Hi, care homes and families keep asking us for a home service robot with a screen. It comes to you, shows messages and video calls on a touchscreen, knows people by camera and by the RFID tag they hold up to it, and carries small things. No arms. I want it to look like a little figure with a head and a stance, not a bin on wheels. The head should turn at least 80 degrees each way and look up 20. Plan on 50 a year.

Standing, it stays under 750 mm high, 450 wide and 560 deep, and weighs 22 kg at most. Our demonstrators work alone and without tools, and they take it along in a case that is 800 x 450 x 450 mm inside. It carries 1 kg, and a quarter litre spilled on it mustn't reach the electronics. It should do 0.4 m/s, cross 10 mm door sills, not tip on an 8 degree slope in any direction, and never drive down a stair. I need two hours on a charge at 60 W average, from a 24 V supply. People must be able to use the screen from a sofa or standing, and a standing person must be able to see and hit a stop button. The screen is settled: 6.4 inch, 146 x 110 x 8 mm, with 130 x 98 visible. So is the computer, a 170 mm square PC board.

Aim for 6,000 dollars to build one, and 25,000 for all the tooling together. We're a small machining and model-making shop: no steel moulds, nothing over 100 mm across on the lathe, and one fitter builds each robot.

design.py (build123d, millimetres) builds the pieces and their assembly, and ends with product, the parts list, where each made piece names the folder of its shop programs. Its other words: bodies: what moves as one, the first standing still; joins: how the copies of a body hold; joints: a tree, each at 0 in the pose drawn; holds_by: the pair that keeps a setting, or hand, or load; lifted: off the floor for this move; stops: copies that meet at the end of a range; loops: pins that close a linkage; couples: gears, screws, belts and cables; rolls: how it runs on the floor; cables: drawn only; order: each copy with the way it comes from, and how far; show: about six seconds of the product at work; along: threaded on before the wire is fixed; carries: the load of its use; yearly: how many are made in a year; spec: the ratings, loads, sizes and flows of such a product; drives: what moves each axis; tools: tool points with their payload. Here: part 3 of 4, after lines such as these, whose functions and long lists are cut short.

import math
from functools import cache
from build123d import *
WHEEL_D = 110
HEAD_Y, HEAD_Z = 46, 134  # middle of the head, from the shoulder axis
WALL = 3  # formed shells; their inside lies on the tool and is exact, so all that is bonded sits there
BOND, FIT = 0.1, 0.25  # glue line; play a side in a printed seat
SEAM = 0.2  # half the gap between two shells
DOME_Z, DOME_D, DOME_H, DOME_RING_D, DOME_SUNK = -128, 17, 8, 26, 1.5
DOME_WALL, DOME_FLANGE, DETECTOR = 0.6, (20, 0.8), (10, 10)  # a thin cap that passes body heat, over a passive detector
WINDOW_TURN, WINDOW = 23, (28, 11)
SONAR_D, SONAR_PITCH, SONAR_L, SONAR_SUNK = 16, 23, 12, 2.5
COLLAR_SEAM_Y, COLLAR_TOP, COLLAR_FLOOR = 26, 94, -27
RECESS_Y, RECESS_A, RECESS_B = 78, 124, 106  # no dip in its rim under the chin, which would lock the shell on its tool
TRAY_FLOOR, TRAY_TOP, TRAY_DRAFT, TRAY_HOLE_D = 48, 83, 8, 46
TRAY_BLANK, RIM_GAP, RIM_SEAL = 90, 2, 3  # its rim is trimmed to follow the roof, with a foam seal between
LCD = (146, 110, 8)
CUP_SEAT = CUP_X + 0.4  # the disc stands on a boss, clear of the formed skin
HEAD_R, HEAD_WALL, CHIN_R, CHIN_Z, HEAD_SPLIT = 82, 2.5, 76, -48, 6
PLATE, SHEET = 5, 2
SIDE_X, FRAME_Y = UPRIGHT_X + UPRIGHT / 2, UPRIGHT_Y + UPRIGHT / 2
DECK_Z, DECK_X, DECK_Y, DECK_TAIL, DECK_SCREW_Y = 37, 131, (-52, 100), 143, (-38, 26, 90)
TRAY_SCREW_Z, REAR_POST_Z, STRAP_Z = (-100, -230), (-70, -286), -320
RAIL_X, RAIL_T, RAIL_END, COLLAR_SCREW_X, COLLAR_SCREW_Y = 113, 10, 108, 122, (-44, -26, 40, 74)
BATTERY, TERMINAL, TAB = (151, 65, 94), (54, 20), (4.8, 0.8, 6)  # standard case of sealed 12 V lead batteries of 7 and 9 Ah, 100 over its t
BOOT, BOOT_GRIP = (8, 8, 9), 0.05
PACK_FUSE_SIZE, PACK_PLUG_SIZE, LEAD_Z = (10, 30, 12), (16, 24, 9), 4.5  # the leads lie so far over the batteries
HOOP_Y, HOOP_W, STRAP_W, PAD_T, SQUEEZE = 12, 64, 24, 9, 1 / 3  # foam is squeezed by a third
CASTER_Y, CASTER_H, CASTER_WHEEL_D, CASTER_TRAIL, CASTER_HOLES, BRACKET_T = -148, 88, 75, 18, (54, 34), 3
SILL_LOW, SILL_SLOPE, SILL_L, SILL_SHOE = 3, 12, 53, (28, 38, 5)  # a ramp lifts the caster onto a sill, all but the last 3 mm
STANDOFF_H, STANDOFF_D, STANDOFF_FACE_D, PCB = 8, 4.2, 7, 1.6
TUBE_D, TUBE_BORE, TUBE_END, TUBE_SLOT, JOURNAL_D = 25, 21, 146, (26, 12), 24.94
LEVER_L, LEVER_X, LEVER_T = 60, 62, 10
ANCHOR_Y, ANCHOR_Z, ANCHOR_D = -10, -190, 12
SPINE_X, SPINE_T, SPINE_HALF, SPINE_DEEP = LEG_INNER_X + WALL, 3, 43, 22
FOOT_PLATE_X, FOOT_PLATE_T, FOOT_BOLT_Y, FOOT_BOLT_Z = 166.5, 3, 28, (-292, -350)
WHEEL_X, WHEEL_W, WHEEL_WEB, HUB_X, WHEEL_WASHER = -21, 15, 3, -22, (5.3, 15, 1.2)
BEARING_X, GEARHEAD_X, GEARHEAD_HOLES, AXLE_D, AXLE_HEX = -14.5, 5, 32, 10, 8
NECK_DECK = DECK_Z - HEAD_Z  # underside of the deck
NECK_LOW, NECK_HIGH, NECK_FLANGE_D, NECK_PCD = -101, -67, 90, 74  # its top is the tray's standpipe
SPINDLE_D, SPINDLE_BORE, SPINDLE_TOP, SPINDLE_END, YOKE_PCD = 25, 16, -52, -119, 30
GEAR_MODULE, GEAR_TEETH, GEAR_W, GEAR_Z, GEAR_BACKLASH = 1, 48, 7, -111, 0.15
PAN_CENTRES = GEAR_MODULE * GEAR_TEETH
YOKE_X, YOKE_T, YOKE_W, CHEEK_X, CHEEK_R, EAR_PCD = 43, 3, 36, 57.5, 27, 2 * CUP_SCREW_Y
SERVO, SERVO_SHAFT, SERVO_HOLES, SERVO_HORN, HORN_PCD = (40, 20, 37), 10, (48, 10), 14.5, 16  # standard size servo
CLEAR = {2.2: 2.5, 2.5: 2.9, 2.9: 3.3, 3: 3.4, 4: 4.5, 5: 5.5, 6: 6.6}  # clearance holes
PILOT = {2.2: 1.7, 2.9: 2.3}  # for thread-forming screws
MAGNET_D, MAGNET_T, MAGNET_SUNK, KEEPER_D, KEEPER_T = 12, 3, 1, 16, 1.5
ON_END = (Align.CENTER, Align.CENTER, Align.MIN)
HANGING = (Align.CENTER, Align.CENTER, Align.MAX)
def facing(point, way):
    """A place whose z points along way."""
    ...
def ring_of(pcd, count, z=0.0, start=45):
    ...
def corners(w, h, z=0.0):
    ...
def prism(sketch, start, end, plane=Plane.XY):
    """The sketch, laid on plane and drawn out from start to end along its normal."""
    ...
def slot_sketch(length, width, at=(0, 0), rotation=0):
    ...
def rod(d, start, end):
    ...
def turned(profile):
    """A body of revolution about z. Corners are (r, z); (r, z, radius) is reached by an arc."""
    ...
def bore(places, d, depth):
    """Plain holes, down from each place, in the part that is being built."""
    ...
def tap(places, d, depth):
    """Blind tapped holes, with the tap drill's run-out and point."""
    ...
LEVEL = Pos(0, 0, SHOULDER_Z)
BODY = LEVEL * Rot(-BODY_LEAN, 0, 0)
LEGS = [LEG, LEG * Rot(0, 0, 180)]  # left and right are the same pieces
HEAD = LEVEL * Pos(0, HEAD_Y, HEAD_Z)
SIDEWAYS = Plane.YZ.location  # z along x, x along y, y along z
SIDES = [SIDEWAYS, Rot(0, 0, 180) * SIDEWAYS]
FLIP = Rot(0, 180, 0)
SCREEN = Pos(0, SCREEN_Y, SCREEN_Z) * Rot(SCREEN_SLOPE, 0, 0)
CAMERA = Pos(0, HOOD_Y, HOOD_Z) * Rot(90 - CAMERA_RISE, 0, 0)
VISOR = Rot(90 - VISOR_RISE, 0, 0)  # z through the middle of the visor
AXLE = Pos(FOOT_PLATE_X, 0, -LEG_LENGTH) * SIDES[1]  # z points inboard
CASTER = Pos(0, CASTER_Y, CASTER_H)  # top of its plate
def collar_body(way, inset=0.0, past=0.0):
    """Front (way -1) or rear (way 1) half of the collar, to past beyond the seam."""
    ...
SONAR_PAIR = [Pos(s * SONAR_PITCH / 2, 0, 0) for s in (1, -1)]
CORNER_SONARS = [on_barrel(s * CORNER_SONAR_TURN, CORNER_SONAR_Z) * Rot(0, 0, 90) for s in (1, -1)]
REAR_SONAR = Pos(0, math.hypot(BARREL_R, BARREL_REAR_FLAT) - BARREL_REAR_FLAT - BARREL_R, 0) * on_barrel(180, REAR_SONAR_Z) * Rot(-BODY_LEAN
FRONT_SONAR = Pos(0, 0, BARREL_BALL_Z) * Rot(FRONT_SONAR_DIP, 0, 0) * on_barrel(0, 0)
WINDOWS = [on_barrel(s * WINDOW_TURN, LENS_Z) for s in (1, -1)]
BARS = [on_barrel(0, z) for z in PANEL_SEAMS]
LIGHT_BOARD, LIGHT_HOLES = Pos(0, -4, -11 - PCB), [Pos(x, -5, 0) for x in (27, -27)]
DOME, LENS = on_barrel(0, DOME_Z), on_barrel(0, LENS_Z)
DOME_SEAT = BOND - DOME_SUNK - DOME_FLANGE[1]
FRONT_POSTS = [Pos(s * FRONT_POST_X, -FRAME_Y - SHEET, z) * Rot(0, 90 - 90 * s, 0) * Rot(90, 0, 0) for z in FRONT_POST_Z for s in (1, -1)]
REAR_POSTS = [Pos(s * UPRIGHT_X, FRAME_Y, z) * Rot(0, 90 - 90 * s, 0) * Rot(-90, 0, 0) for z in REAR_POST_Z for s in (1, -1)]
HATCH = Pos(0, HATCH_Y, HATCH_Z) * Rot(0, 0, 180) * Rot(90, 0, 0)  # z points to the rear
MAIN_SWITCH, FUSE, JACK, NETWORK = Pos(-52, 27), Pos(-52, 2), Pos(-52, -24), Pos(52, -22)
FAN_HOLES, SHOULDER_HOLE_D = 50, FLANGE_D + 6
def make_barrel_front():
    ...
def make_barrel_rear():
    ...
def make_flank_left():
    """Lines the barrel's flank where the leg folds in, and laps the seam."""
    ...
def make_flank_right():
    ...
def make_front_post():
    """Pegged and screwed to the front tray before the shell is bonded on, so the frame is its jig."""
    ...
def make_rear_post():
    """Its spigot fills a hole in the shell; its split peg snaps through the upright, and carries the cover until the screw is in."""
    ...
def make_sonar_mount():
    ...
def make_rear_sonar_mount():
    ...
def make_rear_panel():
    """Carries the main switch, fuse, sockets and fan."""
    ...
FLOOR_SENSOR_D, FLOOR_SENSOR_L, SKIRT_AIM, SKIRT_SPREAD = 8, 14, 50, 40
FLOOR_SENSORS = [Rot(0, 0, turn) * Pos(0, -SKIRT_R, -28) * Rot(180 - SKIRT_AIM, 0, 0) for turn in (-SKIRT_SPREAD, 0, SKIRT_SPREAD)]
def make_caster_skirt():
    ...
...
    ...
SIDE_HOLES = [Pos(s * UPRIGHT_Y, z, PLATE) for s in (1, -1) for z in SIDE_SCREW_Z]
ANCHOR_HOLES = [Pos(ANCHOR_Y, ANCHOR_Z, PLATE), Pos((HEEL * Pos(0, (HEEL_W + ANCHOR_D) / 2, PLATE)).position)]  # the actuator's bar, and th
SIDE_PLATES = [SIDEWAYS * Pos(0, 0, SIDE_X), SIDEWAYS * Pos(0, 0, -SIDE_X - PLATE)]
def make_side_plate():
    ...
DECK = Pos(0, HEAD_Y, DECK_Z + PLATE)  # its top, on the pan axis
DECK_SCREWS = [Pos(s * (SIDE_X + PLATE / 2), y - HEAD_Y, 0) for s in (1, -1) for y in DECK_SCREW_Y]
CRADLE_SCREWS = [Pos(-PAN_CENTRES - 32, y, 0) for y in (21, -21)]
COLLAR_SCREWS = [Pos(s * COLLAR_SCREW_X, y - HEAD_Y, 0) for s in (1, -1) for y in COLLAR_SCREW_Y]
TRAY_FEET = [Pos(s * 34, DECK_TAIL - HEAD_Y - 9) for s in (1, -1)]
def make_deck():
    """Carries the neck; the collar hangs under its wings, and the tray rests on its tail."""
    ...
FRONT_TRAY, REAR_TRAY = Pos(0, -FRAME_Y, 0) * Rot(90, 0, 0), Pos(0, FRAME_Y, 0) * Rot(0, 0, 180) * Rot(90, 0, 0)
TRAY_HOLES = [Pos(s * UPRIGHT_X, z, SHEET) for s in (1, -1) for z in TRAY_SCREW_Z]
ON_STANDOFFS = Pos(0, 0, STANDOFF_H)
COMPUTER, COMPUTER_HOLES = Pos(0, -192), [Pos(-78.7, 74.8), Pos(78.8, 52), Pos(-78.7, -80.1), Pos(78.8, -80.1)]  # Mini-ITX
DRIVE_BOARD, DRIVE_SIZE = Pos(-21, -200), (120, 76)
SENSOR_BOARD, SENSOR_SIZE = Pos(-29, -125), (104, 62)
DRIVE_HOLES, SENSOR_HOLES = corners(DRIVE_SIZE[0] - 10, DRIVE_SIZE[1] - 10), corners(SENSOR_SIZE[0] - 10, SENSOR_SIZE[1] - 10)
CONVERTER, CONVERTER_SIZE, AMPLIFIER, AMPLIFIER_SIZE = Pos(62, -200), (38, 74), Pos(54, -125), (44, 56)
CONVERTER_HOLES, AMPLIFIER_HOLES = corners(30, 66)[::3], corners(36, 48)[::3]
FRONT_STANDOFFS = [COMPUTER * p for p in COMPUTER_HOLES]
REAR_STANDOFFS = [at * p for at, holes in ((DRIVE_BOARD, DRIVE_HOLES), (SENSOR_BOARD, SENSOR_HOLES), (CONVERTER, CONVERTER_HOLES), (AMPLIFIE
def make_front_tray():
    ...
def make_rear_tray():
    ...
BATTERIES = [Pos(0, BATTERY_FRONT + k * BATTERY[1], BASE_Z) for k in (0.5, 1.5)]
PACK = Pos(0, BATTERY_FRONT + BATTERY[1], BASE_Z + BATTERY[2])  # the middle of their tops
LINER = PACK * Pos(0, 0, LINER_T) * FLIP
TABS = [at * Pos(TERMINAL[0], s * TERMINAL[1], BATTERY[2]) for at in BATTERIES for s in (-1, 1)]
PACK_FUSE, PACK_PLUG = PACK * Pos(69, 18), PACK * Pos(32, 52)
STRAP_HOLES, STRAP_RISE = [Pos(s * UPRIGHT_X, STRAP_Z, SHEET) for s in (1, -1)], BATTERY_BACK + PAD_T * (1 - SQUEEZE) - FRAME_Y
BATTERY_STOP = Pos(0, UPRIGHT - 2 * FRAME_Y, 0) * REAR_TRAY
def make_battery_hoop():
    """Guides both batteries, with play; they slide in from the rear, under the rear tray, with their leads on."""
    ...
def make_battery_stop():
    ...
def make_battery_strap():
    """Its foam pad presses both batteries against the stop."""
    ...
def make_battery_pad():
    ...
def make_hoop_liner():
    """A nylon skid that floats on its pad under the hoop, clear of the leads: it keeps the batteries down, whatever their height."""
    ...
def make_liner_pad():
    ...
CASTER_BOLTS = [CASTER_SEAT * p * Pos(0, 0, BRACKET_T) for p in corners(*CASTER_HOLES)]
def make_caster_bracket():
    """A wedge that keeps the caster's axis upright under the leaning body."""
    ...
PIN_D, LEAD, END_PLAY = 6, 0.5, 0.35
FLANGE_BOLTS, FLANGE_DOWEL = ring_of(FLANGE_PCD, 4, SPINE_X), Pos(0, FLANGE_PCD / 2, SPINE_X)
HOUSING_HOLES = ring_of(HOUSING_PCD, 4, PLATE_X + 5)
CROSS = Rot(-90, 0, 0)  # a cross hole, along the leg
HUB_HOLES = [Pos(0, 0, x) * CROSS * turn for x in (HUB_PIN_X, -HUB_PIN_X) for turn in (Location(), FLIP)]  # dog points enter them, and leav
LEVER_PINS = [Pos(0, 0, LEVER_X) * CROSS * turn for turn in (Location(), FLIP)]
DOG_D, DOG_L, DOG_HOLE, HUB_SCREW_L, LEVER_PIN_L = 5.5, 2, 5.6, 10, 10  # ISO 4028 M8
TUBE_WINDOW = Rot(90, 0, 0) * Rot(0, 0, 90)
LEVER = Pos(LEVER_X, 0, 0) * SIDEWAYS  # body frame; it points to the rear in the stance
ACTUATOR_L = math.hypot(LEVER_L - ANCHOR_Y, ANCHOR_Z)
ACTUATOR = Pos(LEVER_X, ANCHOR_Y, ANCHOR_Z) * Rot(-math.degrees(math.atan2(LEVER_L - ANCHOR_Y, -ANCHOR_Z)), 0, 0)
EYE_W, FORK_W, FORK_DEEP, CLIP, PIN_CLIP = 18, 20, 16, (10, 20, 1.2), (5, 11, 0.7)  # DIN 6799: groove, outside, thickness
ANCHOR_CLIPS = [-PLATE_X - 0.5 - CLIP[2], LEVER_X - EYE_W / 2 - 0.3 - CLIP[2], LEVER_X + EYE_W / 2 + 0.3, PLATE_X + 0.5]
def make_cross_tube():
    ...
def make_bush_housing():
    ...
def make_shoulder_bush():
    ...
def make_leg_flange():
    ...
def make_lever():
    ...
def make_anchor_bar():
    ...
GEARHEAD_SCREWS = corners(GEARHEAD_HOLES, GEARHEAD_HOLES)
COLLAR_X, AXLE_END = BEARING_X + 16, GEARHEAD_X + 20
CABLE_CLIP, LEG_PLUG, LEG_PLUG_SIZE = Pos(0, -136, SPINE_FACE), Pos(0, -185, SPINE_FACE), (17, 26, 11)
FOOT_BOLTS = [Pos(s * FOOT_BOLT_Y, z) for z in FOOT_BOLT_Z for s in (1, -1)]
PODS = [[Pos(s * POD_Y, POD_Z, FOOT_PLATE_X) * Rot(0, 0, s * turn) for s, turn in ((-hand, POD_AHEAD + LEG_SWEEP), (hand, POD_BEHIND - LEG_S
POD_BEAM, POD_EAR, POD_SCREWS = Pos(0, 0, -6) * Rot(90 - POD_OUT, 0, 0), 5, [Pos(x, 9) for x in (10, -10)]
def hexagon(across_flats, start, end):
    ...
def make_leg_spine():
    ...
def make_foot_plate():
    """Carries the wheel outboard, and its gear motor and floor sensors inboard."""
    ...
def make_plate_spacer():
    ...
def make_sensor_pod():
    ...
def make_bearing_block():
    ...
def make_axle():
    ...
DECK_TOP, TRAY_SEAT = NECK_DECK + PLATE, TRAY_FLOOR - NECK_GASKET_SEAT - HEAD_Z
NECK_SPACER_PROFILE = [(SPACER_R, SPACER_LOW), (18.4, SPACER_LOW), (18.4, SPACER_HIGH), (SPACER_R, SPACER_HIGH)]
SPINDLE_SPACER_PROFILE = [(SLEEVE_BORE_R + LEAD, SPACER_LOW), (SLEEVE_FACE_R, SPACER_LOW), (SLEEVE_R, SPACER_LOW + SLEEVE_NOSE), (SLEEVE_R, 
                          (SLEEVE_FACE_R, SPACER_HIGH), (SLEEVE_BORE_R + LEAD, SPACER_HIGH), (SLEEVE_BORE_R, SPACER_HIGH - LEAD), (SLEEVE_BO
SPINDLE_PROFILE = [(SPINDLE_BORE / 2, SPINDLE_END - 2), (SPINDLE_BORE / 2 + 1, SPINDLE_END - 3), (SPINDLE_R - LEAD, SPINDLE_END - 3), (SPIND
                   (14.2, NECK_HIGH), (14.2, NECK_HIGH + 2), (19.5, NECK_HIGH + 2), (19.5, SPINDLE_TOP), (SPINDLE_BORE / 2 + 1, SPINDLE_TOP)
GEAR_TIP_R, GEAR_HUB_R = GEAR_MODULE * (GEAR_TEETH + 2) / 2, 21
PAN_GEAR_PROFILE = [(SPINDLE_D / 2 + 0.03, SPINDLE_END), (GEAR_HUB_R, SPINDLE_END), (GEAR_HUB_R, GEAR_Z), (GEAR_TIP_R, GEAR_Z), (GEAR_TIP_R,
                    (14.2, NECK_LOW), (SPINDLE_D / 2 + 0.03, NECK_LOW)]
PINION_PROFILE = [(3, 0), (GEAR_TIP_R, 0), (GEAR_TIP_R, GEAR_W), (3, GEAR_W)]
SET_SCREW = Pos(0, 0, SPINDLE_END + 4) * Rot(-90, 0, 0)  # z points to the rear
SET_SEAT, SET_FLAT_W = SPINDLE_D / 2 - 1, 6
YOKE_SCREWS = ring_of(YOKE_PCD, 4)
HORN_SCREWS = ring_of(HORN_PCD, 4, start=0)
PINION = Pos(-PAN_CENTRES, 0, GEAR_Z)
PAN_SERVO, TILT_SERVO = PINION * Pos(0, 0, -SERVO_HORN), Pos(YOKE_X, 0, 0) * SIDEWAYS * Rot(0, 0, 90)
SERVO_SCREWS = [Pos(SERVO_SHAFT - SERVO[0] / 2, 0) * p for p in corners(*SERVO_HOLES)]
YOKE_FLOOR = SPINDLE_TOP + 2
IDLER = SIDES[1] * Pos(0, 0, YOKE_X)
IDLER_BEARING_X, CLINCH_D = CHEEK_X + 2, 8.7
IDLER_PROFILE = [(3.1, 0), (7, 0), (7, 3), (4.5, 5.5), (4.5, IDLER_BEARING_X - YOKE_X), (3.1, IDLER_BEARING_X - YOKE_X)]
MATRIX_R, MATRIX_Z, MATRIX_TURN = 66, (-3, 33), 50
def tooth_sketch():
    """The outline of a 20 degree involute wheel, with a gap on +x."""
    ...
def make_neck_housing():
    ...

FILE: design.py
def make_neck_spacer():
    with BuildPart() as spacer:
        add(turned(NECK_SPACER_PROFILE))
    return spacer.part


def make_spindle_spacer():
    """Backs the upper inner ring, so that the spindle is pressed in against an anvil and not through the balls; the outer spacer centres it."""
    with BuildPart() as spacer:
        add(turned(SPINDLE_SPACER_PROFILE))
    return spacer.part


def make_spindle():
    with BuildPart() as spindle:
        add(turned(SPINDLE_PROFILE))
        tap([p * Pos(0, 0, SPINDLE_TOP) for p in YOKE_SCREWS], 3, 9)
        with Locations(SET_SCREW * Pos(0, 0, SET_SEAT)):  # flat for the set screw
            Box(SPINDLE_D, SET_FLAT_W, 2, align=ON_END, mode=Mode.SUBTRACT)
    return spindle.part


def make_pan_gear():
    with BuildPart() as gear:
        add(turned(PAN_GEAR_PROFILE))
        add(prism(tooth_sketch(), SPINDLE_END, NECK_LOW), mode=Mode.INTERSECT)
        bore([SET_SCREW * Pos(0, 0, GEAR_HUB_R)], 4, 10)
    return gear.part


def make_pan_pinion():
    with BuildPart() as gear:
        add(prism(tooth_sketch(), 0, GEAR_W))
        bore([Pos(0, 0, GEAR_W)], 2 * PINION_PROFILE[0][0], GEAR_W)
        bore([p * Pos(0, 0, GEAR_W) for p in HORN_SCREWS], CLEAR[2.5], GEAR_W)
    return gear.part


def servo_window():
    with Locations((SERVO_SHAFT - SERVO[0] / 2, 0, 0)):
        Box(SERVO[0] + 0.6, SERVO[1] + 0.6, 14, mode=Mode.SUBTRACT)


def make_servo_cradle():
    """Hangs the pan servo under the deck; drawn in that servo's frame."""
    height = NECK_DECK - GEAR_Z + SERVO_HORN
    posts = [Pos(PAN_CENTRES, 0, height) * p for p in CRADLE_SCREWS]
    with BuildPart() as cradle:
        with BuildSketch():
            with Locations((-10, 0)):
                RectangleRounded(58, 32, 3)
            with Locations((-26, 0)):
                RectangleRounded(26, 54, 6)
        extrude(amount=-6)
        with Locations(*posts):
            Box(12, 10, height + 1, align=HANGING)
        servo_window()
        bore(SERVO_SCREWS, PILOT[2.9], 6)
        bore(posts, PILOT[2.9], 11)
    return cradle.part


YOKE_TAPS = [TILT_SERVO * p for p in SERVO_SCREWS]


def make_yoke():
    x, low = YOKE_X - YOKE_T / 2, YOKE_FLOOR + YOKE_T / 2
    with BuildPart() as yoke:
        add(folded([(-x, 12), (-x, low), (x, low), (x, 21)], YOKE_T, YOKE_T, -YOKE_W / 2, YOKE_W / 2, Plane.XZ))
        with Locations(TILT_SERVO):
            servo_window()
        bore(YOKE_TAPS, 3, YOKE_T)
        bore([IDLER], CLINCH_D, YOKE_T)
        bore([Pos(0, 0, YOKE_FLOOR + YOKE_T)], SPINDLE_BORE + 2, YOKE_T)
        bore([p * Pos(0, 0, YOKE_FLOOR + YOKE_T) for p in YOKE_SCREWS], CLEAR[3], YOKE_T)
    return yoke.part


def make_idler_spacer():
    with BuildPart() as spacer:
        add(turned(IDLER_PROFILE))
    return spacer.part


def make_neck_skirt():
    """Closes the gap under the head as it tilts."""
    with BuildPart() as skirt:
        for r, floor, top, mode in ((CHIN_R - 5, SPINDLE_TOP, -22, Mode.ADD), (CHIN_R - 6.8, YOKE_FLOOR, -21, Mode.SUBTRACT)):
            add(turned([(0, top), (math.sqrt(r * r - top * top), top), (math.sqrt(r * r - floor * floor), floor, r), (0, floor)]), mode=mode)
        Box(2 * (CHEEK_X - 4), 200, 200, mode=Mode.INTERSECT)
        bore([Pos(0, 0, YOKE_FLOOR)], SPINDLE_BORE + 2, 2)
        bore([p * Pos(0, 0, YOKE_FLOOR) for p in YOKE_SCREWS], CLEAR[3], 2)
    return skirt.part


def band(inner, outer, low, high, half_turn):
    """Part of an upright ring, centred on the front."""
    section = Face(Wire.make_polygon([(inner, 0, low), (outer, 0, low), (outer, 0, high), (inner, 0, high)]))
    return Solid.revolve(section, 2 * half_turn, Axis.Z).rotate(Axis.Z, -90 - half_turn)


HORN_SEAT, IDLER_SEAT = CHEEK_X + 5, 19.04  # a 626 bearing is bonded in
MATRIX_PLUG = facing((0, -MATRIX_R, sum(MATRIX_Z) / 2), (0, 1, 0))


def make_head_carrier():
    """Two cheeks on the tilt axis, joined by the wall that carries the dot matrix."""
    with BuildPart() as carrier:
        add(band(MATRIX_R - 3.5, MATRIX_R - BOND, MATRIX_Z[0] - 1, MATRIX_Z[1] + 1, 74))
        add([side * rod(2 * CHEEK_R, CHEEK_X, PAD_X) for side in SIDES])
        bore([side * p * Pos(0, 0, PAD_X) for side in SIDES for p in EAR_SCREWS], PILOT[2.9], 10)
        bore([SIDEWAYS * Pos(0, 0, PAD_X)], 24, PAD_X - HORN_SEAT)
        bore([SIDEWAYS * p * Pos(0, 0, HORN_SEAT) for p in HORN_SCREWS], CLEAR[2.5], HORN_SEAT - CHEEK_X)
        bore([SIDES[1] * Pos(0, 0, PAD_X)], IDLER_SEAT, PAD_X - IDLER_BEARING_X)
        bore([SIDES[1] * Pos(0, 0, PAD_X)], 16, PAD_X - CHEEK_X)
        bore([MATRIX_PLUG * FLIP], 12, 8)
    return carrier.part


# ================================================================ the maker's boards
KEY_SIZE, LIGHT_SIZE = (112, 25), (62, 20)
# the middle of each keyed socket
DRIVE_SOCKETS = {"left motor": (-36, 30), "right motor": (-6, 30), "actuator": (24, 30), "control": (53, 0),
                 "battery": (-38, -30), "charger": (-20, -30), "stop": (18, -30), "converter": (38, -30)}
SENSOR_SOCKETS = {"left leg": (-33, 25), "keys": (-18, 25), "tilt": (-6, 25), "matrix": (6, 25), "pan": (17, 25), "right leg": (32, 25),
                  "left corner": (-35, -25), "floor": (-21, -25), "rear sonar": (-8, -25), "drive": (11, -25), "right corner": (33, -25),
                  "lights": (-46, 12), "motion": (-46, -1), "actuator": (-46, -12), "computer": (46, 11), "supply": (46, -9)}
LIGHT_SOCKETS, KEY_SOCKET = {"in": (-12, -5), "out": (12, -5)}, (30, 7)


def bare_board(size, holes, d):
    with BuildPart() as board:
        Box(*size, PCB, align=ON_END)
        bore([p * Pos(0, 0, PCB) for p in holes], d, PCB)
    return board.part


def make_drive_board():
    return bare_board(DRIVE_SIZE, DRIVE_HOLES, 3.2)


def make_sensor_board():
    return bare_board(SENSOR_SIZE, SENSOR_HOLES, 3.2)


def make_key_board():
    return bare_board(KEY_SIZE, KEY_HOLES, 2.7)


def make_light_board():
    return bare_board(LIGHT_SIZE, LIGHT_HOLES, 2.7)


# ================================================================ bought parts
HEADS = {"ISO4762": {2.5: (4.5, 2.5, 2), 3: (5.5, 3, 2.5), 4: (7, 4, 3), 5: (8.5, 5, 4), 6: (10, 6, 5)},  # across, high, key
         "ISO7380": {3: (5.7, 1.65, 2), 4: (7.6, 2.2, 2.5), 5: (9.5, 2.75, 3), 6: (10.5, 3.3, 4)},
         "ISO10642": {3: (6.72, 1.86, 2), 4: (8.96, 2.48, 2.5), 5: (11.2, 3.1, 3)},
         "TAPPING": {2.2: (4.2, 1.8, 1.5), 2.9: (5.5, 2.4, 2)}}


@cache
def make_screw(standard, d, length):
    across, high, key = HEADS[standard][d]
    r, top = across / 2, 0 if standard == "ISO10642" else high
    head = {"ISO4762": [(d / 2, 0), (r, 0), (r, high)],
            "ISO7380": [(d / 2, 0), (r, 0), (r, 0.15 * high), (0.55 * r, high, -1.3 * r)],
            "ISO10642": [(d / 2, -high), (r, 0)],
            "TAPPING": [(d / 2, 0), (r, 0), (r, 0.55 * high), (0.65 * r, high)]}[standard]
    tip = [(0.1 * d, -length), (d / 2, 0.8 * d - length)] if standard == "TAPPING" else [(0.39 * d, -length), (d / 2, 0.11 * d - length)]
    with BuildPart() as screw:
        add(turned([(0, -length), *tip, *head, (0, top)]))
        add(hexagon(key, top - 0.55 * high, top), mode=Mode.SUBTRACT)
    return screw.part


def make_set_screw(d, length):
    with BuildPart() as screw:
        add(turned([(0, -length), (0.39 * d, -length), (d / 2, 0.11 * d - length), (d / 2, 0), (0, 0)]))
        add(hexagon(d / 2, -d / 2, 0), mode=Mode.SUBTRACT)
    return screw.part


def make_dog_screw():
    with BuildPart() as screw:
        add(turned([(0, -HUB_SCREW_L), (DOG_D / 2 - 0.3, -HUB_SCREW_L), (DOG_D / 2, 0.3 - HUB_SCREW_L), (DOG_D / 2, DOG_L - HUB_SCREW_L), (4, DOG_L - HUB_SCREW_L), (4, 0), (0, 0)]))
        add(hexagon(4, -3, 0), mode=Mode.SUBTRACT)
    return screw.part


def make_clevis_pin():
    r, groove, end = PIN_D / 2 - 0.025, FORK_W / 2 + 0.3, FORK_W / 2 + 3.5
    knob = [(u, -FORK_W / 2 - v) for u, v in ((0, 6), (6, 6), (6, 3.5), (4, 3.5), (4, 0), (r, 0))]
    return turned([*knob, (r, groove), (PIN_CLIP[0] / 2, groove), (PIN_CLIP[0] / 2, groove + PIN_CLIP[2] + 0.1),
                   (r, groove + PIN_CLIP[2] + 0.1), (r, end - LEAD), (r - LEAD, end), (0, end)])

def make_tray_seal():
    """Foam tape, laid round the tray's rim."""
    with BuildPart() as seal:
        with BuildSketch(Plane.XY.offset(TRAY_FLOOR)):
            with Locations((0, RECESS_Y)):
                Ellipse(RECESS_A + 1.2 + RIM_SEAL, RECESS_B + 1.2 + RIM_SEAL)
                Ellipse(RECESS_A + 1.2, RECESS_B + 1.2, mode=Mode.SUBTRACT)
        extrude(amount=COLLAR_TOP - TRAY_FLOOR)
        add(under_roof(WALL + RIM_GAP - RIM_SEAL), mode=Mode.INTERSECT)
        add(under_roof(WALL + RIM_GAP), mode=Mode.SUBTRACT)
    return seal.part


def make_seam_seal():
    """Foam tape, squeezed between the collar's halves from the tray's seal out to the arch."""
    with BuildPart() as seal:
        add(collar_body(1, 0, SEAM))
        add(collar_body(1, WALL, 2), mode=Mode.SUBTRACT)
        with Locations((113.5, COLLAR_SEAM_Y, 56)):
            Box(90, 2 * SEAM, 60, align=(Align.MIN, Align.CENTER, Align.MIN), mode=Mode.INTERSECT)
    return seal.part


SEAM_SEALS = [Location(), Pos(0, 2 * COLLAR_SEAM_Y, 0) * Rot(0, 0, 180)]


def make_ring(bore_d, d, start, end):
    """Washers, inserts and the rings of bearings."""
    return turned([(bore_d / 2, start), (d / 2, start), (d / 2, end), (bore_d / 2, end)])


def make_standoff():
    return turned([(1.5, 0), (STANDOFF_D / 2, 0), (STANDOFF_D / 2, SHEET), (STANDOFF_FACE_D / 2, SHEET), (STANDOFF_FACE_D / 2, STANDOFF_H), (1.5, STANDOFF_H)])


def make_nut(d, across_flats, height):
    with BuildPart() as nut:
        add(hexagon(across_flats, 0, height))
        bore([Pos(0, 0, height)], d, height)
    return nut.part


def make_lock_nut(d):
    across, body, height = {4: (7, 3.2, 5), 5: (8, 4.7, 6.2)}[d]
    with BuildPart() as nut:
        add([hexagon(across, 0, body), rod(across - 0.5, body, height)])
        bore([Pos(0, 0, height)], d, height)
    return nut.part


def make_clinch_nut():
    return turned([(3, -0.9), (CLINCH_D / 2, -0.9), (CLINCH_D / 2, 0), (5.5, 0), (5.5, 4), (3, 4)])


def make_dowel(d, length):
    return turned([(0, 0), (0.4 * d, 0), (d / 2, d / 10), (d / 2, length - d / 10), (0.4 * d, length), (0, length)])


def make_clip(groove, outside, thickness):
    with BuildPart() as clip:
        add(make_ring(groove, outside, 0, thickness))
        Box(outside, 0.82 * groove, 3 * thickness, align=(Align.MIN, Align.CENTER, Align.CENTER), mode=Mode.SUBTRACT)
    return clip.part


def blocks(*boxes):
    """Boxes (x, y, z of the middle of the underside, width, length, height) joined to one unit."""
    with BuildPart() as unit:
        for x, y, z, w, l, h in boxes:
            with Locations((x, y, z)):
                Box(w, l, h, align=ON_END)
    return unit.part


def make_clevis_clip():
    """Its lip lies on the fork, and a finger pulls it off by its tab."""
    t = PIN_CLIP[2]
    with BuildPart() as clip:
        add([make_clip(*PIN_CLIP), blocks((-10, 0, 0, 12, 7, t), (-FORK_DEEP / 2 - t / 2, 0, -4, t, 7, 4), (t / 2 - 16, 0, 0, t, 7, 5))])
    return clip.part


def make_dome():
    with BuildPart() as cap:
        add([Pos(0, 0, DOME_FLANGE[1]) * turned(dome_profile(DOME_D, 3.5, DOME_H)), rod(DOME_FLANGE[0], 0, DOME_FLANGE[1])])
        add(turned(dome_profile(DOME_D - 2 * DOME_WALL, DOME_FLANGE[1] + 3.2, DOME_FLANGE[1] + DOME_H - DOME_WALL)), mode=Mode.SUBTRACT)
    return cap.part


def make_grommet():
    """Edging strip, laid round the cross tube's window."""
    with BuildPart() as strip:
        add(prism(slot_sketch(TUBE_SLOT[0] - 2 * BOND, TUBE_SLOT[1] - 2 * BOND), 7, TUBE_D / 2 + 1))
        add(prism(slot_sketch(TUBE_SLOT[0] - 2, TUBE_SLOT[1] - 2), 6, 15), mode=Mode.SUBTRACT)
    return strip.part


def make_cable_clip():
    """An adhesive base with a tie round both of a leg's cables."""
    with BuildPart() as clip:
        add(blocks((0, 0, 0, 24, 12, 3), (0, 0, 3, 21, 3.6, 12)))
        add(blocks((0, 0, 5, 18.6, 5, 8.8)), mode=Mode.SUBTRACT)
    return clip.part


def make_module(size, holes, d, *parts):
    with BuildPart() as module:
        add(blocks((0, 0, 0, *size, PCB), *[(x, y, PCB, w, l, h) for x, y, w, l, h in parts]))
        bore([p * Pos(0, 0, PCB) for p in holes], d, PCB)
    return module.part


def make_computer():
    return make_module((170, 170), COMPUTER_HOLES, 4, (0, 15, 64, 56, 26), (-52, 0, 8, 130, 18), (10, -52, 100, 50, 12), (10, 72, 110, 22, 16), (56, 10, 12, 54, 14))


def make_battery():
    with BuildPart() as battery:
        Box(*BATTERY, align=ON_END)
        fillet(battery.edges().filter_by(Axis.Y).group_by(Axis.Z)[-1], 2.5)
        with Locations(*[(TERMINAL[0], s * TERMINAL[1], BATTERY[2]) for s in (1, -1)]):
            Box(*TAB, align=ON_END)
    return battery.part


def make_tab_boot():
    """A flag receptacle in its insulating boot; its springs grip the tab's faces."""
    with BuildPart() as boot:
        Box(*BOOT, align=ON_END)
        Box(TAB[0], TAB[1] - BOOT_GRIP, TAB[2], align=ON_END, mode=Mode.SUBTRACT)
    return boot.part


def make_caster_plate():
    with BuildPart() as mount:
        with BuildSketch():
            RectangleRounded(CASTER_HOLES[0] + 13, CASTER_HOLES[1] + 13, 6)
        extrude(amount=-2.5)
        add(rod(10, -10, -2))
        bore(corners(*CASTER_HOLES), CLEAR[5], 2.5)
    return mount.part


CASTER_AXLE = Pos(0, CASTER_TRAIL, CASTER_WHEEL_D / 2 - CASTER_H) * SIDEWAYS


def make_caster_fork():
    """Its web runs on between the wheels into a ramp, whose wide shoe keeps it square to a sill."""
    ramp_up = Pos(0, CASTER_TRAIL - math.sqrt(SILL_LOW * (CASTER_WHEEL_D - SILL_LOW)), SILL_LOW - CASTER_H) * Rot(-SILL_SLOPE, 0, 0)
    with BuildPart() as fork:
        with BuildSketch(Plane(ramp_up * SIDEWAYS)):
            Polygon((-SILL_L, 0), (0, 0), (0, 32), (-24, 32), (-SILL_L, SILL_SHOE[2]), align=None)
        extrude(amount=7.9 / 2, both=True)
        with BuildSketch(Plane(ramp_up)):
            with Locations((0, SILL_SHOE[1] / 2 - SILL_L)):
                RectangleRounded(*SILL_SHOE[:2], 5)
        extrude(amount=SILL_SHOE[2])
        add(rod(30, -11.5, -2.55))
        with Locations((0, CASTER_TRAIL / 2, -11)):
            Box(7.9, CASTER_TRAIL + 24, 50, align=HANGING)
        bore([Location()], 10.1, 10.1)
        bore([CASTER_AXLE * Pos(0, 0, 5)], 8.1, 10)
    return fork.part


def make_caster_wheels():
    r = CASTER_WHEEL_D / 2
    return turned([(0, -20), (r - 3, -20), (r, -17), (r, -4), (4, -4), (4, 4), (r, 4), (r, 17), (r - 3, 20), (0, 20)])


def make_actuator():
    """Screw actuator: the motor lies beside the tube, both on the gear case."""
    with BuildPart() as case:
        add(SIDEWAYS * rod(22, -EYE_W / 2, EYE_W / 2))
        add(prism(slot_sketch(70, 36, (0, -18), 90), 10.5, 36))
        add([rod(28, 30, ACTUATOR_L - 72), Pos(0, -35, 0) * rod(35.5, 30, 104)])
        bore([SIDEWAYS * Pos(0, 0, 20)], ANCHOR_D + 0.02, 40)
        bore([Pos(0, 0, ACTUATOR_L)], 18.1, ACTUATOR_L - 40)
    return case.part


def make_actuator_rod():
    with BuildPart() as ram:
        add(rod(18, 90, ACTUATOR_L - 19))
        add(blocks((0, 0, ACTUATOR_L - 21, FORK_W, FORK_DEEP, 29)))
        add(blocks((0, 0, ACTUATOR_L - 16, LEVER_T + 1, 20, 30)), mode=Mode.SUBTRACT)
        bore([Pos(0, 0, ACTUATOR_L) * SIDEWAYS * Pos(0, 0, 20)], PIN_D + 0.06, 40)
    return ram.part


def make_gearmotor():
    """Right-angle gearhead, motor and encoder; its spigot holds the outer bearing ring."""
    x = GEARHEAD_X + 14
    with BuildPart() as motor:
        add(blocks((0, 10, GEARHEAD_X, 42, 62, 28)))
        fillet(motor.edges().filter_by(Axis.Z), 4)
        add([Pos(0, 0, x) * CROSS * rod(27.5, 40, 103), Pos(0, 0, x) * CROSS * rod(24, 100, 118), make_ring(22, 25.9, COLLAR_X + 0.2, GEARHEAD_X + 1)])
        bore([Pos(0, 0, GEARHEAD_X) * FLIP], 16.1, 24)
        bore([p * Pos(0, 0, GEARHEAD_X) * FLIP for p in GEARHEAD_SCREWS], 4, 10)
    return motor.part


def make_gearmotor_output():
    with BuildPart() as sleeve:
        add(rod(16, GEARHEAD_X, GEARHEAD_X + 23.9))
        add(hexagon(AXLE_HEX, GEARHEAD_X, AXLE_END + 1), mode=Mode.SUBTRACT)
    return sleeve.part


def make_wheel():
    r, out = WHEEL_D / 2 - 7, WHEEL_X + WHEEL_W
    with BuildPart() as wheel:
        add(turned([(0, HUB_X), (8, HUB_X), (10, WHEEL_X), (r, WHEEL_X), (r, out), (r - 4, out), (r - 4, WHEEL_X + WHEEL_WEB), (7.4, WHEEL_X + WHEEL_WEB), (7.4, BEARING_X), (0, BEARING_X)]))
        add(hexagon(AXLE_HEX, HUB_X, out), mode=Mode.SUBTRACT)
        bore(ring_of(56, 6, out), 18, WHEEL_W)
    return wheel.part


def make_tyre():
    r, out = WHEEL_D / 2, WHEEL_X + WHEEL_W
    return turned([(r - 7, WHEEL_X), (r - 3, WHEEL_X), (r, WHEEL_X + 3, -3), (r, out - 3), (r - 3, out, -3), (r - 7, out)])


def make_servo():
    x = SERVO_SHAFT - SERVO[0] / 2
    with BuildPart() as servo:
        add(blocks((x, 0, 10 - SERVO[2], *SERVO), (x, 0, 0, 54, 18, 2.5)))
        add(rod(13, 9, 11))
        bore([Pos(0, 0, 11)], 6.1, 8)
        bore([p * Pos(0, 0, 2.5) for p in SERVO_SCREWS], 3.3, 2.5)
    return servo.part


def make_servo_horn():
    with BuildPart() as horn:
        add([rod(6, 3.1, 12), rod(22, 11.1, SERVO_HORN)])
        bore([p * Pos(0, 0, SERVO_HORN) for p in HORN_SCREWS], 2.5, 3.4)
    return horn.part


def make_sonar():
    with BuildPart() as sonar:
        add([p * rod(SONAR_D, -SONAR_L, 0) for p in SONAR_PAIR])
        add(blocks((0, 0, -SONAR_L - PCB, 41, 18, PCB), (0, 0, -SONAR_L - PCB - 4, 10, 6, 4)))
    return sonar.part


def make_display():
    return blocks((0, 0, -LCD[2], *LCD), (0, 0, -LCD[2] - 8, 100, 44, 8))


def make_speaker():
    return turned([(0, -19), (13, -19), (13, -10), (23, -3), (25, -3), (25, 0), (21, 0), (8, -6), (0, -4)])


def make_fan():
    with BuildPart() as fan:
        add(blocks((0, 0, -15, 60, 60, 15)))
        fillet(fan.edges().filter_by(Axis.Z), 4)
        bore([Location()], 57, 15)
        add(rod(26, -14, -1))
        with Locations(*[Rot(0, 0, 360 * k / 7) * Pos(20.5, 0, -7.5) * Rot(50, 0, 0) for k in range(7)]):
            Box(18, 13, 1)
        bore(corners(FAN_HOLES, FAN_HOLES), 4.3, 15)
    return fan.part


def make_fuse_holder():
    return turned([(0, -24), (5, -24), (5, -12), (6, -12), (6, 0), (7.5, 0), (7.5, 5), (6.5, 6), (0, 6)])


def make_stop_button():
    return turned([(0, -22), (7, -22), (7, -14), (8, -14), (8, 0), (11, 0), (11, 4), (7, 4), (7, 9), (15, 9), (15, 13), (0, 18, -25)])


def make_start_button():
    return turned([(0, -18), (5, -18), (5, -10), (6, -10), (6, 0), (8, 0), (8, 2), (4.5, 2), (4.5, 4), (0, 4)])


def make_rocker():
    return blocks((0, 0, -17, 7.8, 4.8, 6), (0, 0, -11, 19, 12.7, 11), (0, 0, 0, 21, 15, 2), (0, 0, 2, 16.6, 10, 3))


def make_jack():
    return turned([(0, -13), (3.25, -13), (3.25, -8), (4, -8), (4, 0), (5, 0), (5, 2), (2.75, 2), (2.75, -7), (0, -7)])


RJ45, NETWORK_PORT, NETWORK_PLUG_L = (11.9, 8.5, 14), Pos(0, 9.5, -22) * CROSS, 26


def make_network_socket():
    """Its inner port faces up, so the plug stands along the cover."""
    with BuildPart() as socket:
        add(blocks((0, 0, -28, 16, 19, 28), (0, 0, 0, 20, 23, 2), (0, 0, -5.6, 17.2, 8, 3)))  # with its two latches
        with Locations(Pos(0, 0, 2), NETWORK_PORT):
            Box(*RJ45, align=HANGING, mode=Mode.SUBTRACT)
        add(NETWORK_PORT * blocks((0, -RJ45[1] / 2, -7, 6.4, 2, 5)), mode=Mode.SUBTRACT)  # takes the plug's latch
    return socket.part


def make_network_plug():
    width, height = RJ45[0] - 0.2, RJ45[1] - 0.2
    with BuildPart() as latched:
        add(blocks((0, 0, -RJ45[2], width, height, RJ45[2] + 9), (0, 0, 8, 13, 10, 10), (0, -height / 2, -6, 6, 1.2, 3.9)))
        add(rod(7, 17, NETWORK_PLUG_L))
    return latched.part


# ================================================================ assembly
def on(frames, places):
    return [frame * place for frame in frames for place in places]


def lift(z):
    return Pos(0, 0, z)


HUBS = [leg * SIDEWAYS for leg in LEGS]
AXLES = [leg * AXLE for leg in LEGS]
HOUSINGS = [LEVEL * side for side in SIDES]
EARS = [HEAD * side for side in SIDES]
FRONT, REAR, BACK, FACE, BUTTONS = BODY * FRONT_TRAY, BODY * REAR_TRAY, BODY * HATCH, LEVEL * SCREEN, LEVEL * STOP_FACE
CLEVIS = BODY * LEVER * Pos(LEVER_L, 0, 0)
ANCHORS = [BODY * SIDEWAYS * at * lift(-PLATE) for at in ANCHOR_HOLES]
FOOT_PODS = [hub * at for hub, pair in zip(HUBS, PODS) for at in pair]
FLOOR_EYES = on([CASTER], FLOOR_SENSORS) + on(FOOT_PODS, [POD_BEAM])
SONARS = [BODY * at for at in (FRONT_SONAR, *CORNER_SONARS, REAR_SONAR)] + on(LEGS, [LEG_SONAR])
DISCS = on(HUBS, [lift(CUP_SEAT + BOND)]) + on(EARS, [lift(DISC_X + BOND)])
SERVOS = [HEAD * PAN_SERVO, HEAD * TILT_SERVO]

if __name__ == "__main__":
    upright, side_plate, battery, front_post, rear_post, sonar_mount = make_upright(), make_side_plate(), make_battery(), make_front_post(), make_rear_post(), make_sonar_mount()
    bush_housing, shoulder_bush, leg_flange, leg_spine, bearing_block, axle = make_bush_housing(), make_shoulder_bush(), make_leg_flange(), make_leg_spine(), make_bearing_block(), make_axle()
    gearmotor, gearmotor_output, wheel, tyre, servo, servo_horn = make_gearmotor(), make_gearmotor_output(), make_wheel(), make_tyre(), make_servo(), make_servo_horn()
    leg_outer, leg_inner, foot_cover, foot_bumper, reflector = make_leg_outer(), make_leg_inner(), make_foot_cover(), make_foot_bumper(), make_reflector()
    cup_spacer, foot_bridge, foot_spacer, orange_disc, ear_ring = make_cup_spacer(), make_foot_bridge(), make_foot_spacer(), make_orange_disc(), make_ear_ring()
    bar_bezel, bar_lens, light_board, ranger_window, sonar = make_bar_bezel(), make_bar_lens(), make_light_board(), make_ranger_window(), make_sonar()
    speaker_grille, speaker, anchor_clip, standoff = make_speaker_grille(), make_speaker(), make_clip(*CLIP), make_standoff()
    ranger, floor_sensor, microphone = blocks((0, 0, -12, WINDOW[0], WINDOW[1] + 2, 12)), rod(FLOOR_SENSOR_D, -FLOOR_SENSOR_L, 0), rod(MIC_D, -4, 0)
    magnet, lock_nut, key_contact, tab_boot = rod(MAGNET_D, 0, MAGNET_T), make_lock_nut(5), blocks((0, 0, 0, KEY_CONTACT, KEY_CONTACT, KEY_CONTACT * (1 - SQUEEZE) + 0.3)), make_tab_boot()
    foot_plate, plate_spacer, sensor_pod, disc_keeper, anchor_bar, hub_screw = make_foot_plate(), make_plate_spacer(), make_sensor_pod(), make_disc_keeper(), make_anchor_bar(), make_dog_screw()
    assembly = Compound(children=[
        BODY * make_base_plate(),  # Base plate-1
        *[BODY * at * upright for at in UPRIGHTS],  # Upright
        *[BODY * at * make_screw("ISO4762", 5, 16) for at in BASE_SCREWS],  # Base screw
        BODY * make_battery_hoop(),  # Battery hoop-1
        BODY * LINER * lift(-PAD_T * (1 - SQUEEZE)) * make_liner_pad(),  # Liner pad-1
        BODY * LINER * make_hoop_liner(),  # Hoop liner-1
        *[BODY * at * lift(SHEET) * make_screw("ISO7380", 4, 8) for at in HOOP_SCREWS],  # Hoop screw
        *[BODY * at * battery for at in BATTERIES],  # Battery
        BODY * PACK * Pos(-45, 0, BOND) * blocks((0, 0, 0, 25, 2 * BATTERY[1] - 8, 0.5)),  # Battery ribbon-1
        *[BODY * at * tab_boot for at in TABS],  # Tab boot
        BODY * PACK_FUSE * blocks((0, 0, 0, *PACK_FUSE_SIZE)),  # Battery fuse-1
        BODY * PACK_PLUG * blocks((0, 0, 0, *PACK_PLUG_SIZE)),  # Battery plug-1
        *[BODY * at * make_screw("ISO7380", 5, 6) for at in LIP_SCREWS],  # Lip screw
        BODY * BATTERY_STOP * make_battery_stop(),  # Battery stop-1
        REAR * make_battery_strap(),  # Battery strap-1
        REAR * Pos(0, STRAP_Z, STRAP_RISE - BOND - PAD_T) * make_battery_pad(),  # Battery pad-1
        *[at * make_screw("ISO7380", 4, 12) for at in on([BODY * BATTERY_STOP, REAR], STRAP_HOLES)],  # Strap screw
        BODY * make_caster_bracket(),  # Caster bracket-1
        *[BODY * at * lift(-SUNK) * make_screw("ISO10642", 5, 16) for at in BRACKET_SCREWS],  # Bracket screw
        *[BODY * at * lift(-PLATE - BRACKET_T) * FLIP * lock_nut for at in BRACKET_SCREWS],  # Bracket nut
        CASTER * make_caster_skirt(),  # Caster skirt-1
        *[at * floor_sensor for at in FLOOR_EYES],  # Floor sensor
        CASTER * make_caster_plate(),  # Caster plate-1
        CASTER * make_caster_fork(),  # Caster fork-1
        CASTER * CASTER_AXLE * make_caster_wheels(),  # Caster wheels-1
        *[CASTER * at * FLIP * make_screw("ISO7380", 5, 16) for at in corners(*CASTER_HOLES, -2.5)],  # Caster screw
        *[BODY * at * lock_nut for at in CASTER_BOLTS],  # Caster nut
        *[BODY * at * side_plate for at in SIDE_PLATES],  # Side plate
        *[BODY * side * lift(SIDE_X) * at * make_screw("ISO7380", 5, 16) for side in SIDES for at in SIDE_HOLES],  # Side screw
        *[at * bush_housing for at in HOUSINGS],  # Bush housing
        *[at * shoulder_bush for at in HOUSINGS],  # Shoulder bush
        *[at * make_screw("ISO4762", 4, 10) for at in on(HOUSINGS, HOUSING_HOLES)],  # Housing screw
        HUBS[0] * make_cross_tube(),  # Cross tube-1
        HUBS[0] * TUBE_WINDOW * make_grommet(),  # Grommet strip-1
        BODY * LEVER * make_lever(),  # Lever-1
        *[HUBS[0] * at * lift(TUBE_BORE / 2) * make_dowel(PIN_D, LEVER_PIN_L) for at in LEVER_PINS],  # Lever dowel
        *[at * leg_flange for at in HUBS],  # Leg flange
        *[at * lift(TUBE_D / 2 - DOG_L + HUB_SCREW_L) * hub_screw for at in on(HUBS, HUB_HOLES[:2])],  # Hub screw
        *[at * FLANGE_DOWEL * lift(-8) * make_dowel(5, 12) for at in HUBS],  # Spine dowel
        BODY * ACTUATOR * make_actuator(),  # Actuator-1
        BODY * ACTUATOR * make_actuator_rod(),  # Actuator rod-1
        *[at * anchor_bar for at in ANCHORS],  # Anchor bar
        *[at * lift(x) * Rot(0, 0, 180) * anchor_clip for at, places in zip(ANCHORS, (ANCHOR_CLIPS, ANCHOR_CLIPS[::3])) for x in places],  # Anchor clip
        CLEVIS * make_clevis_pin(),  # Clevis pin-1
        BODY * ACTUATOR * lift(ACTUATOR_L) * SIDEWAYS * lift(FORK_W / 2 + 0.35) * Rot(0, 0, 180) * make_clevis_clip(),  # Clevis clip-1
        LEVEL * DECK * make_deck(),  # Deck-1
        *[LEVEL * DECK * at * make_screw("ISO4762", 3, 12) for at in DECK_SCREWS],  # Deck screw
        HEAD * make_neck_housing(),  # Neck housing-1
        *[HEAD * at * lift(TRAY_SEAT) * make_screw("ISO10642", 4, 10) for at in NECK_SCREWS],  # Neck screw
        *[HEAD * lift(z) * make_ring(28.8, 37, 0, 7) for z in (NECK_LOW, NECK_HIGH - 7)],  # Neck bearing outer
        *[HEAD * lift(z) * make_ring(25, 28.8, 0, 7) for z in (NECK_LOW, NECK_HIGH - 7)],  # Neck bearing inner
        HEAD * make_neck_spacer(),  # Neck spacer-1
        HEAD * make_spindle_spacer(),  # Spindle spacer-1
        HEAD * make_spindle(),  # Spindle-1
        HEAD * make_pan_gear(),  # Pan gear-1
        HEAD * SET_SCREW * lift(SET_SEAT + 10) * make_set_screw(4, 10),  # Set screw-1
        HEAD * PINION * Rot(0, 0, 180 / GEAR_TEETH) * make_pan_pinion(),  # Pan pinion-1
        *[HEAD * PINION * Rot(0, 0, 180 / GEAR_TEETH) * at * lift(GEAR_W) * make_screw("ISO4762", 2.5, 10) for at in HORN_SCREWS],  # Pinion screw
        SERVOS[0] * make_servo_cradle(),  # Servo cradle-1
        *[LEVEL * DECK * at * make_screw("TAPPING", 2.9, 13) for at in CRADLE_SCREWS],  # Cradle screw
        *[at * servo for at in SERVOS],  # Servo
        *[at * servo_horn for at in (SERVOS[0] * Rot(0, 0, 180 / GEAR_TEETH), SERVOS[1])],  # Servo horn
        *[SERVOS[0] * at * lift(2.5) * make_screw("TAPPING", 2.9, 9.5) for at in SERVO_SCREWS],  # Pan servo screw
        *[SERVOS[1] * at * lift(2.5) * make_screw("ISO4762", 3, 6) for at in SERVO_SCREWS],  # Tilt servo screw
        HEAD * make_neck_skirt(),  # Neck skirt-1
        HEAD * make_yoke(),  # Yoke-1
        *[HEAD * at * lift(YOKE_FLOOR + YOKE_T) * make_screw("ISO4762", 3, 12) for at in YOKE_SCREWS],  # Yoke screw
        HEAD * IDLER * lift(-YOKE_T) * FLIP * make_clinch_nut(),  # Idler nut-1
        HEAD * IDLER * make_idler_spacer(),  # Idler spacer-1
        EARS[1] * lift(IDLER_BEARING_X) * make_ring(10.2, 19, 0, 6),  # Idler bearing outer-1
        EARS[1] * lift(IDLER_BEARING_X) * make_ring(6, 10.2, 0, 6),  # Idler bearing inner-1
        EARS[1] * lift(IDLER_BEARING_X + 6) * make_screw("ISO4762", 6, 30),  # Idler screw-1
        HEAD * make_head_carrier(),  # Head carrier-1
        *[EARS[0] * at * lift(HORN_SEAT) * make_screw("ISO4762", 2.5, 8) for at in HORN_SCREWS],  # Horn screw
        HEAD * band(MATRIX_R, MATRIX_R + 3, *MATRIX_Z, MATRIX_TURN),  # Dot matrix-1
        HEAD * make_helmet(),  # Helmet-1
        HEAD * VISOR * make_visor(),  # Visor-1
        HEAD * CAMERA * lift(-4.1) * rod(CAMERA_D, -20, 0),  # Camera-1
        *[HEAD * at * lift(-2.1) * microphone for at in (HOOD_PORT, *CROWN_PORTS)],  # Microphone
        *[HEAD * at * lift(-2.1) * rod(MIC_D, 0, BOND) for at in (HOOD_PORT, *CROWN_PORTS)],  # Microphone membrane
        HEAD * make_chin_left(),  # Chin left-1
        HEAD * make_chin_right(),  # Chin right-1
        *[at * ear_ring for at in EARS],  # Ear ring
        *[at * lift(EAR_SEAT) * make_screw("TAPPING", 2.9, 13) for at in on(EARS, EAR_SCREWS)],  # Ear screw
        *[at * orange_disc for at in DISCS],  # Orange disc
        *[at * lift(MAGNET_SUNK - MAGNET_T) * magnet for at in DISCS],  # Disc magnet
        *[at * lift(MAGNET_SUNK - MAGNET_T - KEEPER_T) * disc_keeper for at in DISCS],  # Disc keeper
        FRONT * make_front_tray(),  # Front tray-1
        REAR * make_rear_tray(),  # Rear tray-1
        *[at * make_screw("ISO7380", 4, 12) for at in on([FRONT, REAR], TRAY_HOLES)],  # Board tray screw
        *[at * standoff for at in on([FRONT], FRONT_STANDOFFS) + on([REAR], REAR_STANDOFFS)],  # Standoff
        *[at * lift(STANDOFF_H + PCB) * make_screw("ISO4762", 3, 6) for at in on([FRONT], FRONT_STANDOFFS) + on([REAR], REAR_STANDOFFS)],  # Board screw
        FRONT * COMPUTER * ON_STANDOFFS * make_computer(),  # Computer-1
        REAR * DRIVE_BOARD * ON_STANDOFFS * make_drive_board(),  # Drive board-1
        REAR * SENSOR_BOARD * ON_STANDOFFS * make_sensor_board(),  # Sensor board-1
        REAR * CONVERTER * ON_STANDOFFS * make_module(CONVERTER_SIZE, CONVERTER_HOLES, 3.2, (0, 0, 34, 52, 14)),  # Converter-1
        REAR * AMPLIFIER * ON_STANDOFFS * make_module(AMPLIFIER_SIZE, AMPLIFIER_HOLES, 3.2, (0, 0, 26, 34, 10)),  # Amplifier-1
        BODY * make_barrel_front(),  # Barrel front-1
        BODY * make_flank_left(),  # Flank left-1
        BODY * make_flank_right(),  # Flank right-1
        *[BODY * at * front_post for at in FRONT_POSTS],  # Front post
        *[BODY * at * FLIP * make_ring(4, 5, -6, 0) for at in FRONT_POSTS],  # Post insert
        *[BODY * at * lift(-SHEET) * FLIP * make_screw("ISO4762", 4, 8) for at in FRONT_POSTS],  # Front shell screw
        BODY * make_panel_top(),  # Panel top-1
        BODY * make_panel_middle(),  # Panel middle-1
        BODY * make_panel_bottom(),  # Panel bottom-1
        BODY * DOME * lift(BOND - DOME_SUNK) * make_dome_ring(),  # Dome ring-1
        BODY * DOME * lift(DOME_SEAT) * make_dome(),  # Dome-1
        BODY * DOME * lift(DOME_SEAT) * rod(DETECTOR[0], -DETECTOR[1], 0),  # Motion detector-1
        *[BODY * at * bar_bezel for at in BARS],  # Bar bezel
        *[BODY * at * bar_lens for at in BARS],  # Bar lens
        *[BODY * at * LIGHT_BOARD * light_board for at in BARS],  # Light board

        *[BODY * at * LIGHT_BOARD * hole * FLIP * make_screw("TAPPING", 2.2, 6.5) for at in BARS for hole in LIGHT_HOLES],  # Light board screw
        BODY * LENS * lift(BOND) * make_lens_ring(),  # Lens ring-1
        BODY * LENS * lift(BOND) * make_blue_lens(),  # Blue lens-1
        BODY * LENS * lift(-2.6) * rod(56, -7, 0),  # RFID reader-1
        *[BODY * at * lift(-2.4) * ranger_window for at in WINDOWS],  # Ranger window
        *[BODY * at * lift(-4.1) * ranger for at in WINDOWS],  # Infrared ranger
        *[at * sonar_mount for at in SONARS[1:3]],  # Sonar mount
        SONARS[3] * make_rear_sonar_mount(),  # Rear sonar mount-1
        *[at * lift(-SONAR_SUNK - BOND) * sonar for at in SONARS],  # Sonar
        BODY * make_barrel_rear(),  # Barrel rear-1
        *[BODY * at * rear_post for at in REAR_POSTS],  # Rear post
        *[BODY * at * lift(4) * make_screw("ISO4762", 4, 12) for at in REAR_POSTS],  # Rear shell screw
        BODY * make_rear_panel(),  # Rear panel-1
        BACK * MAIN_SWITCH * make_rocker(),  # Main switch-1
        BACK * FUSE * make_fuse_holder(),  # Fuse holder-1
        BACK * FUSE * lift(-2.5) * FLIP * make_nut(12, 18, 6),  # Fuse nut-1
        BACK * JACK * lift(-2.5) * FLIP * make_nut(8, 13, 4),  # Jack nut-1
        BACK * JACK * make_jack(),  # Charge jack-1
        BACK * NETWORK * make_network_socket(),  # Network socket-1
        BACK * NETWORK * NETWORK_PORT * make_network_plug(),  # Network plug-1
        BACK * lift(-2.5) * make_fan(),  # Fan-1
        *[BACK * at * make_screw("ISO7380", 4, 25) for at in corners(FAN_HOLES, FAN_HOLES)],  # Fan screw
        *[BACK * at * FLIP * make_lock_nut(4) for at in corners(FAN_HOLES, FAN_HOLES, -17.5)],  # Fan nut
        BACK * Pos(0, -36, -2.5 - BOND) * blocks((0, 0, -1, 48, 7, 1)),  # Antenna-1
        LEVEL * make_tray(),  # Tray-1
        LEVEL * make_tray_seal(),  # Tray seal-1
        HEAD * lift(TRAY_SEAT) * make_neck_gasket(),  # Neck gasket-1
        *[LEVEL * DECK * at * FLIP * turned([(0, 0), (5, 0), (4.2, DECK_Z + PLATE - TRAY_FLOOR), (0, DECK_Z + PLATE - TRAY_FLOOR)]) for at in TRAY_FEET],  # Tray foot
        *[HEAD * at * lift(TRAY_FLOOR - HEAD_Z + WALL) * make_ring(4.3, 9, 0, 0.8) for at in TRAY_SCREWS],  # Tray washer
        *[HEAD * at * lift(TRAY_FLOOR - HEAD_Z + WALL + 0.8) * make_screw("ISO7380", 4, 12) for at in TRAY_SCREWS],  # Tray screw
        LEVEL * make_collar_front(),  # Collar front-1
        LEVEL * make_collar_rear(),  # Collar rear-1
        BUTTONS * make_stop_plate(),  # Stop plate-1
        *[LEVEL * at * make_seam_seal() for at in SEAM_SEALS],  # Seam seal
        *[at * make_stop_button() for at in (BUTTONS * STOP, LEVEL * FRONT_STOP)],  # Stop button
        *[at * FLIP * make_nut(16, 24, 8) for at in (BUTTONS * STOP * lift(-2.5), LEVEL * FRONT_STOP * lift(-WALL - BOND / 2))],  # Stop nut
        BUTTONS * START * make_start_button(),  # Start button-1
        BUTTONS * START * lift(-2.5) * FLIP * make_nut(12, 18, 6),  # Start nut-1
        LEVEL * make_arch_front_left(),  # Arch front left-1
        LEVEL * make_arch_front_right(),  # Arch front right-1
        LEVEL * make_arch_rear_left(),  # Arch rear left-1
        LEVEL * make_arch_rear_right(),  # Arch rear right-1
        *[LEVEL * DECK * at * lift(-PLATE - RAIL_T) * FLIP * make_ring(4.3, 9, 0, 0.8) for at in COLLAR_SCREWS],  # Collar washer
        *[LEVEL * DECK * at * lift(-PLATE - RAIL_T - 0.8) * FLIP * make_screw("ISO4762", 4, 16) for at in COLLAR_SCREWS],  # Collar screw
        FACE * make_screen_bezel(),  # Screen bezel-1
        FACE * lift(GASKET_SEAT - GASKET_T) * make_screen_gasket(),  # Screen gasket-1
        FACE * make_display(),  # Touchscreen-1
        FACE * lift(-LCD[2] - SHEET) * make_screen_bracket(),  # Screen bracket-1
        *[FACE * at * lift(-SHEET) * FLIP * make_screw("TAPPING", 2.9, 9.5) for at in LCD_SCREWS],  # Screen screw
        FACE * KEY_BOARD * make_key_board(),  # Key board-1
        *[FACE * KEY_BOARD * at * FLIP * key_contact for at in KEY_PADS],  # Key contact
        *[FACE * KEY_BOARD * at * lift(PCB) * make_screw("TAPPING", 2.2, 6.5) for at in KEY_HOLES],  # Key board screw
        FACE * KEY_STRIP * make_key_strip(),  # Key strip-1
        *[LEVEL * at * speaker_grille for at in GRILLES],  # Speaker grille
        *[LEVEL * at * SPEAKER * lift(-BOND) * rod(50, 0, BOND) for at in GRILLES],  # Speaker membrane
        *[LEVEL * at * SPEAKER * lift(-BOND) * speaker for at in GRILLES],  # Speaker
        *[at * leg_spine for at in HUBS],  # Leg spine
        *[at * lift(SPINE_T) * make_screw("ISO4762", 6, 12) for at in on(HUBS, FLANGE_BOLTS)],  # Spine screw
        *[at * CABLE_CLIP * make_cable_clip() for at in HUBS],  # Cable clip
        *[at * LEG_PLUG * blocks((0, 0, 0, *LEG_PLUG_SIZE)) for at in HUBS],  # Leg plug
        *[at * foot_plate for at in HUBS],  # Foot plate
        *[at * plate_spacer for at in on(HUBS, FOOT_BOLTS)],  # Plate spacer
        *[at * lift(FOOT_PLATE_X + FOOT_PLATE_T) * make_screw("ISO4762", 5, 30) for at in on(HUBS, FOOT_BOLTS)],  # Plate screw
        *[at * lift(SPINE_X) * FLIP * lock_nut for at in on(HUBS, FOOT_BOLTS)],  # Plate nut
        *[at * sensor_pod for at in FOOT_PODS],  # Sensor pod
        *[at * lift(-POD_EAR) * FLIP * make_screw("ISO4762", 3, 8) for at in on(FOOT_PODS, POD_SCREWS)],  # Pod screw
        *[at * bearing_block for at in AXLES],  # Bearing block
        *[at * make_ring(15.1, 26, 0, 8) for at in on(AXLES, [lift(BEARING_X), lift(BEARING_X + 8)])],  # Wheel bearing outer
        *[at * make_ring(10, 15.1, 0, 8) for at in on(AXLES, [lift(BEARING_X), lift(BEARING_X + 8)])],  # Wheel bearing inner
        *[at * axle for at in AXLES],  # Axle
        *[at * gearmotor for at in AXLES],  # Gearmotor
        *[at * gearmotor_output for at in AXLES],  # Gearmotor output
        *[at * lift(-FOOT_PLATE_T) * FLIP * make_screw("ISO7380", 4, 16) for at in on(AXLES, GEARHEAD_SCREWS)],  # Gearmotor screw
        *[at * wheel for at in AXLES],  # Wheel
        *[at * tyre for at in AXLES],  # Tyre
        *[at * lift(HUB_X) * make_ring(*WHEEL_WASHER[:2], -WHEEL_WASHER[2], 0) for at in AXLES],  # Wheel washer
        *[at * lift(HUB_X - WHEEL_WASHER[2]) * FLIP * make_screw("ISO7380", 5, 10) for at in AXLES],  # Wheel screw
        *[at * leg_inner for at in LEGS],  # Leg inner
        *[at * make_screw("ISO10642", 3, 6) for at in on(LEGS, SHELL_SCREWS)],  # Inner shell screw
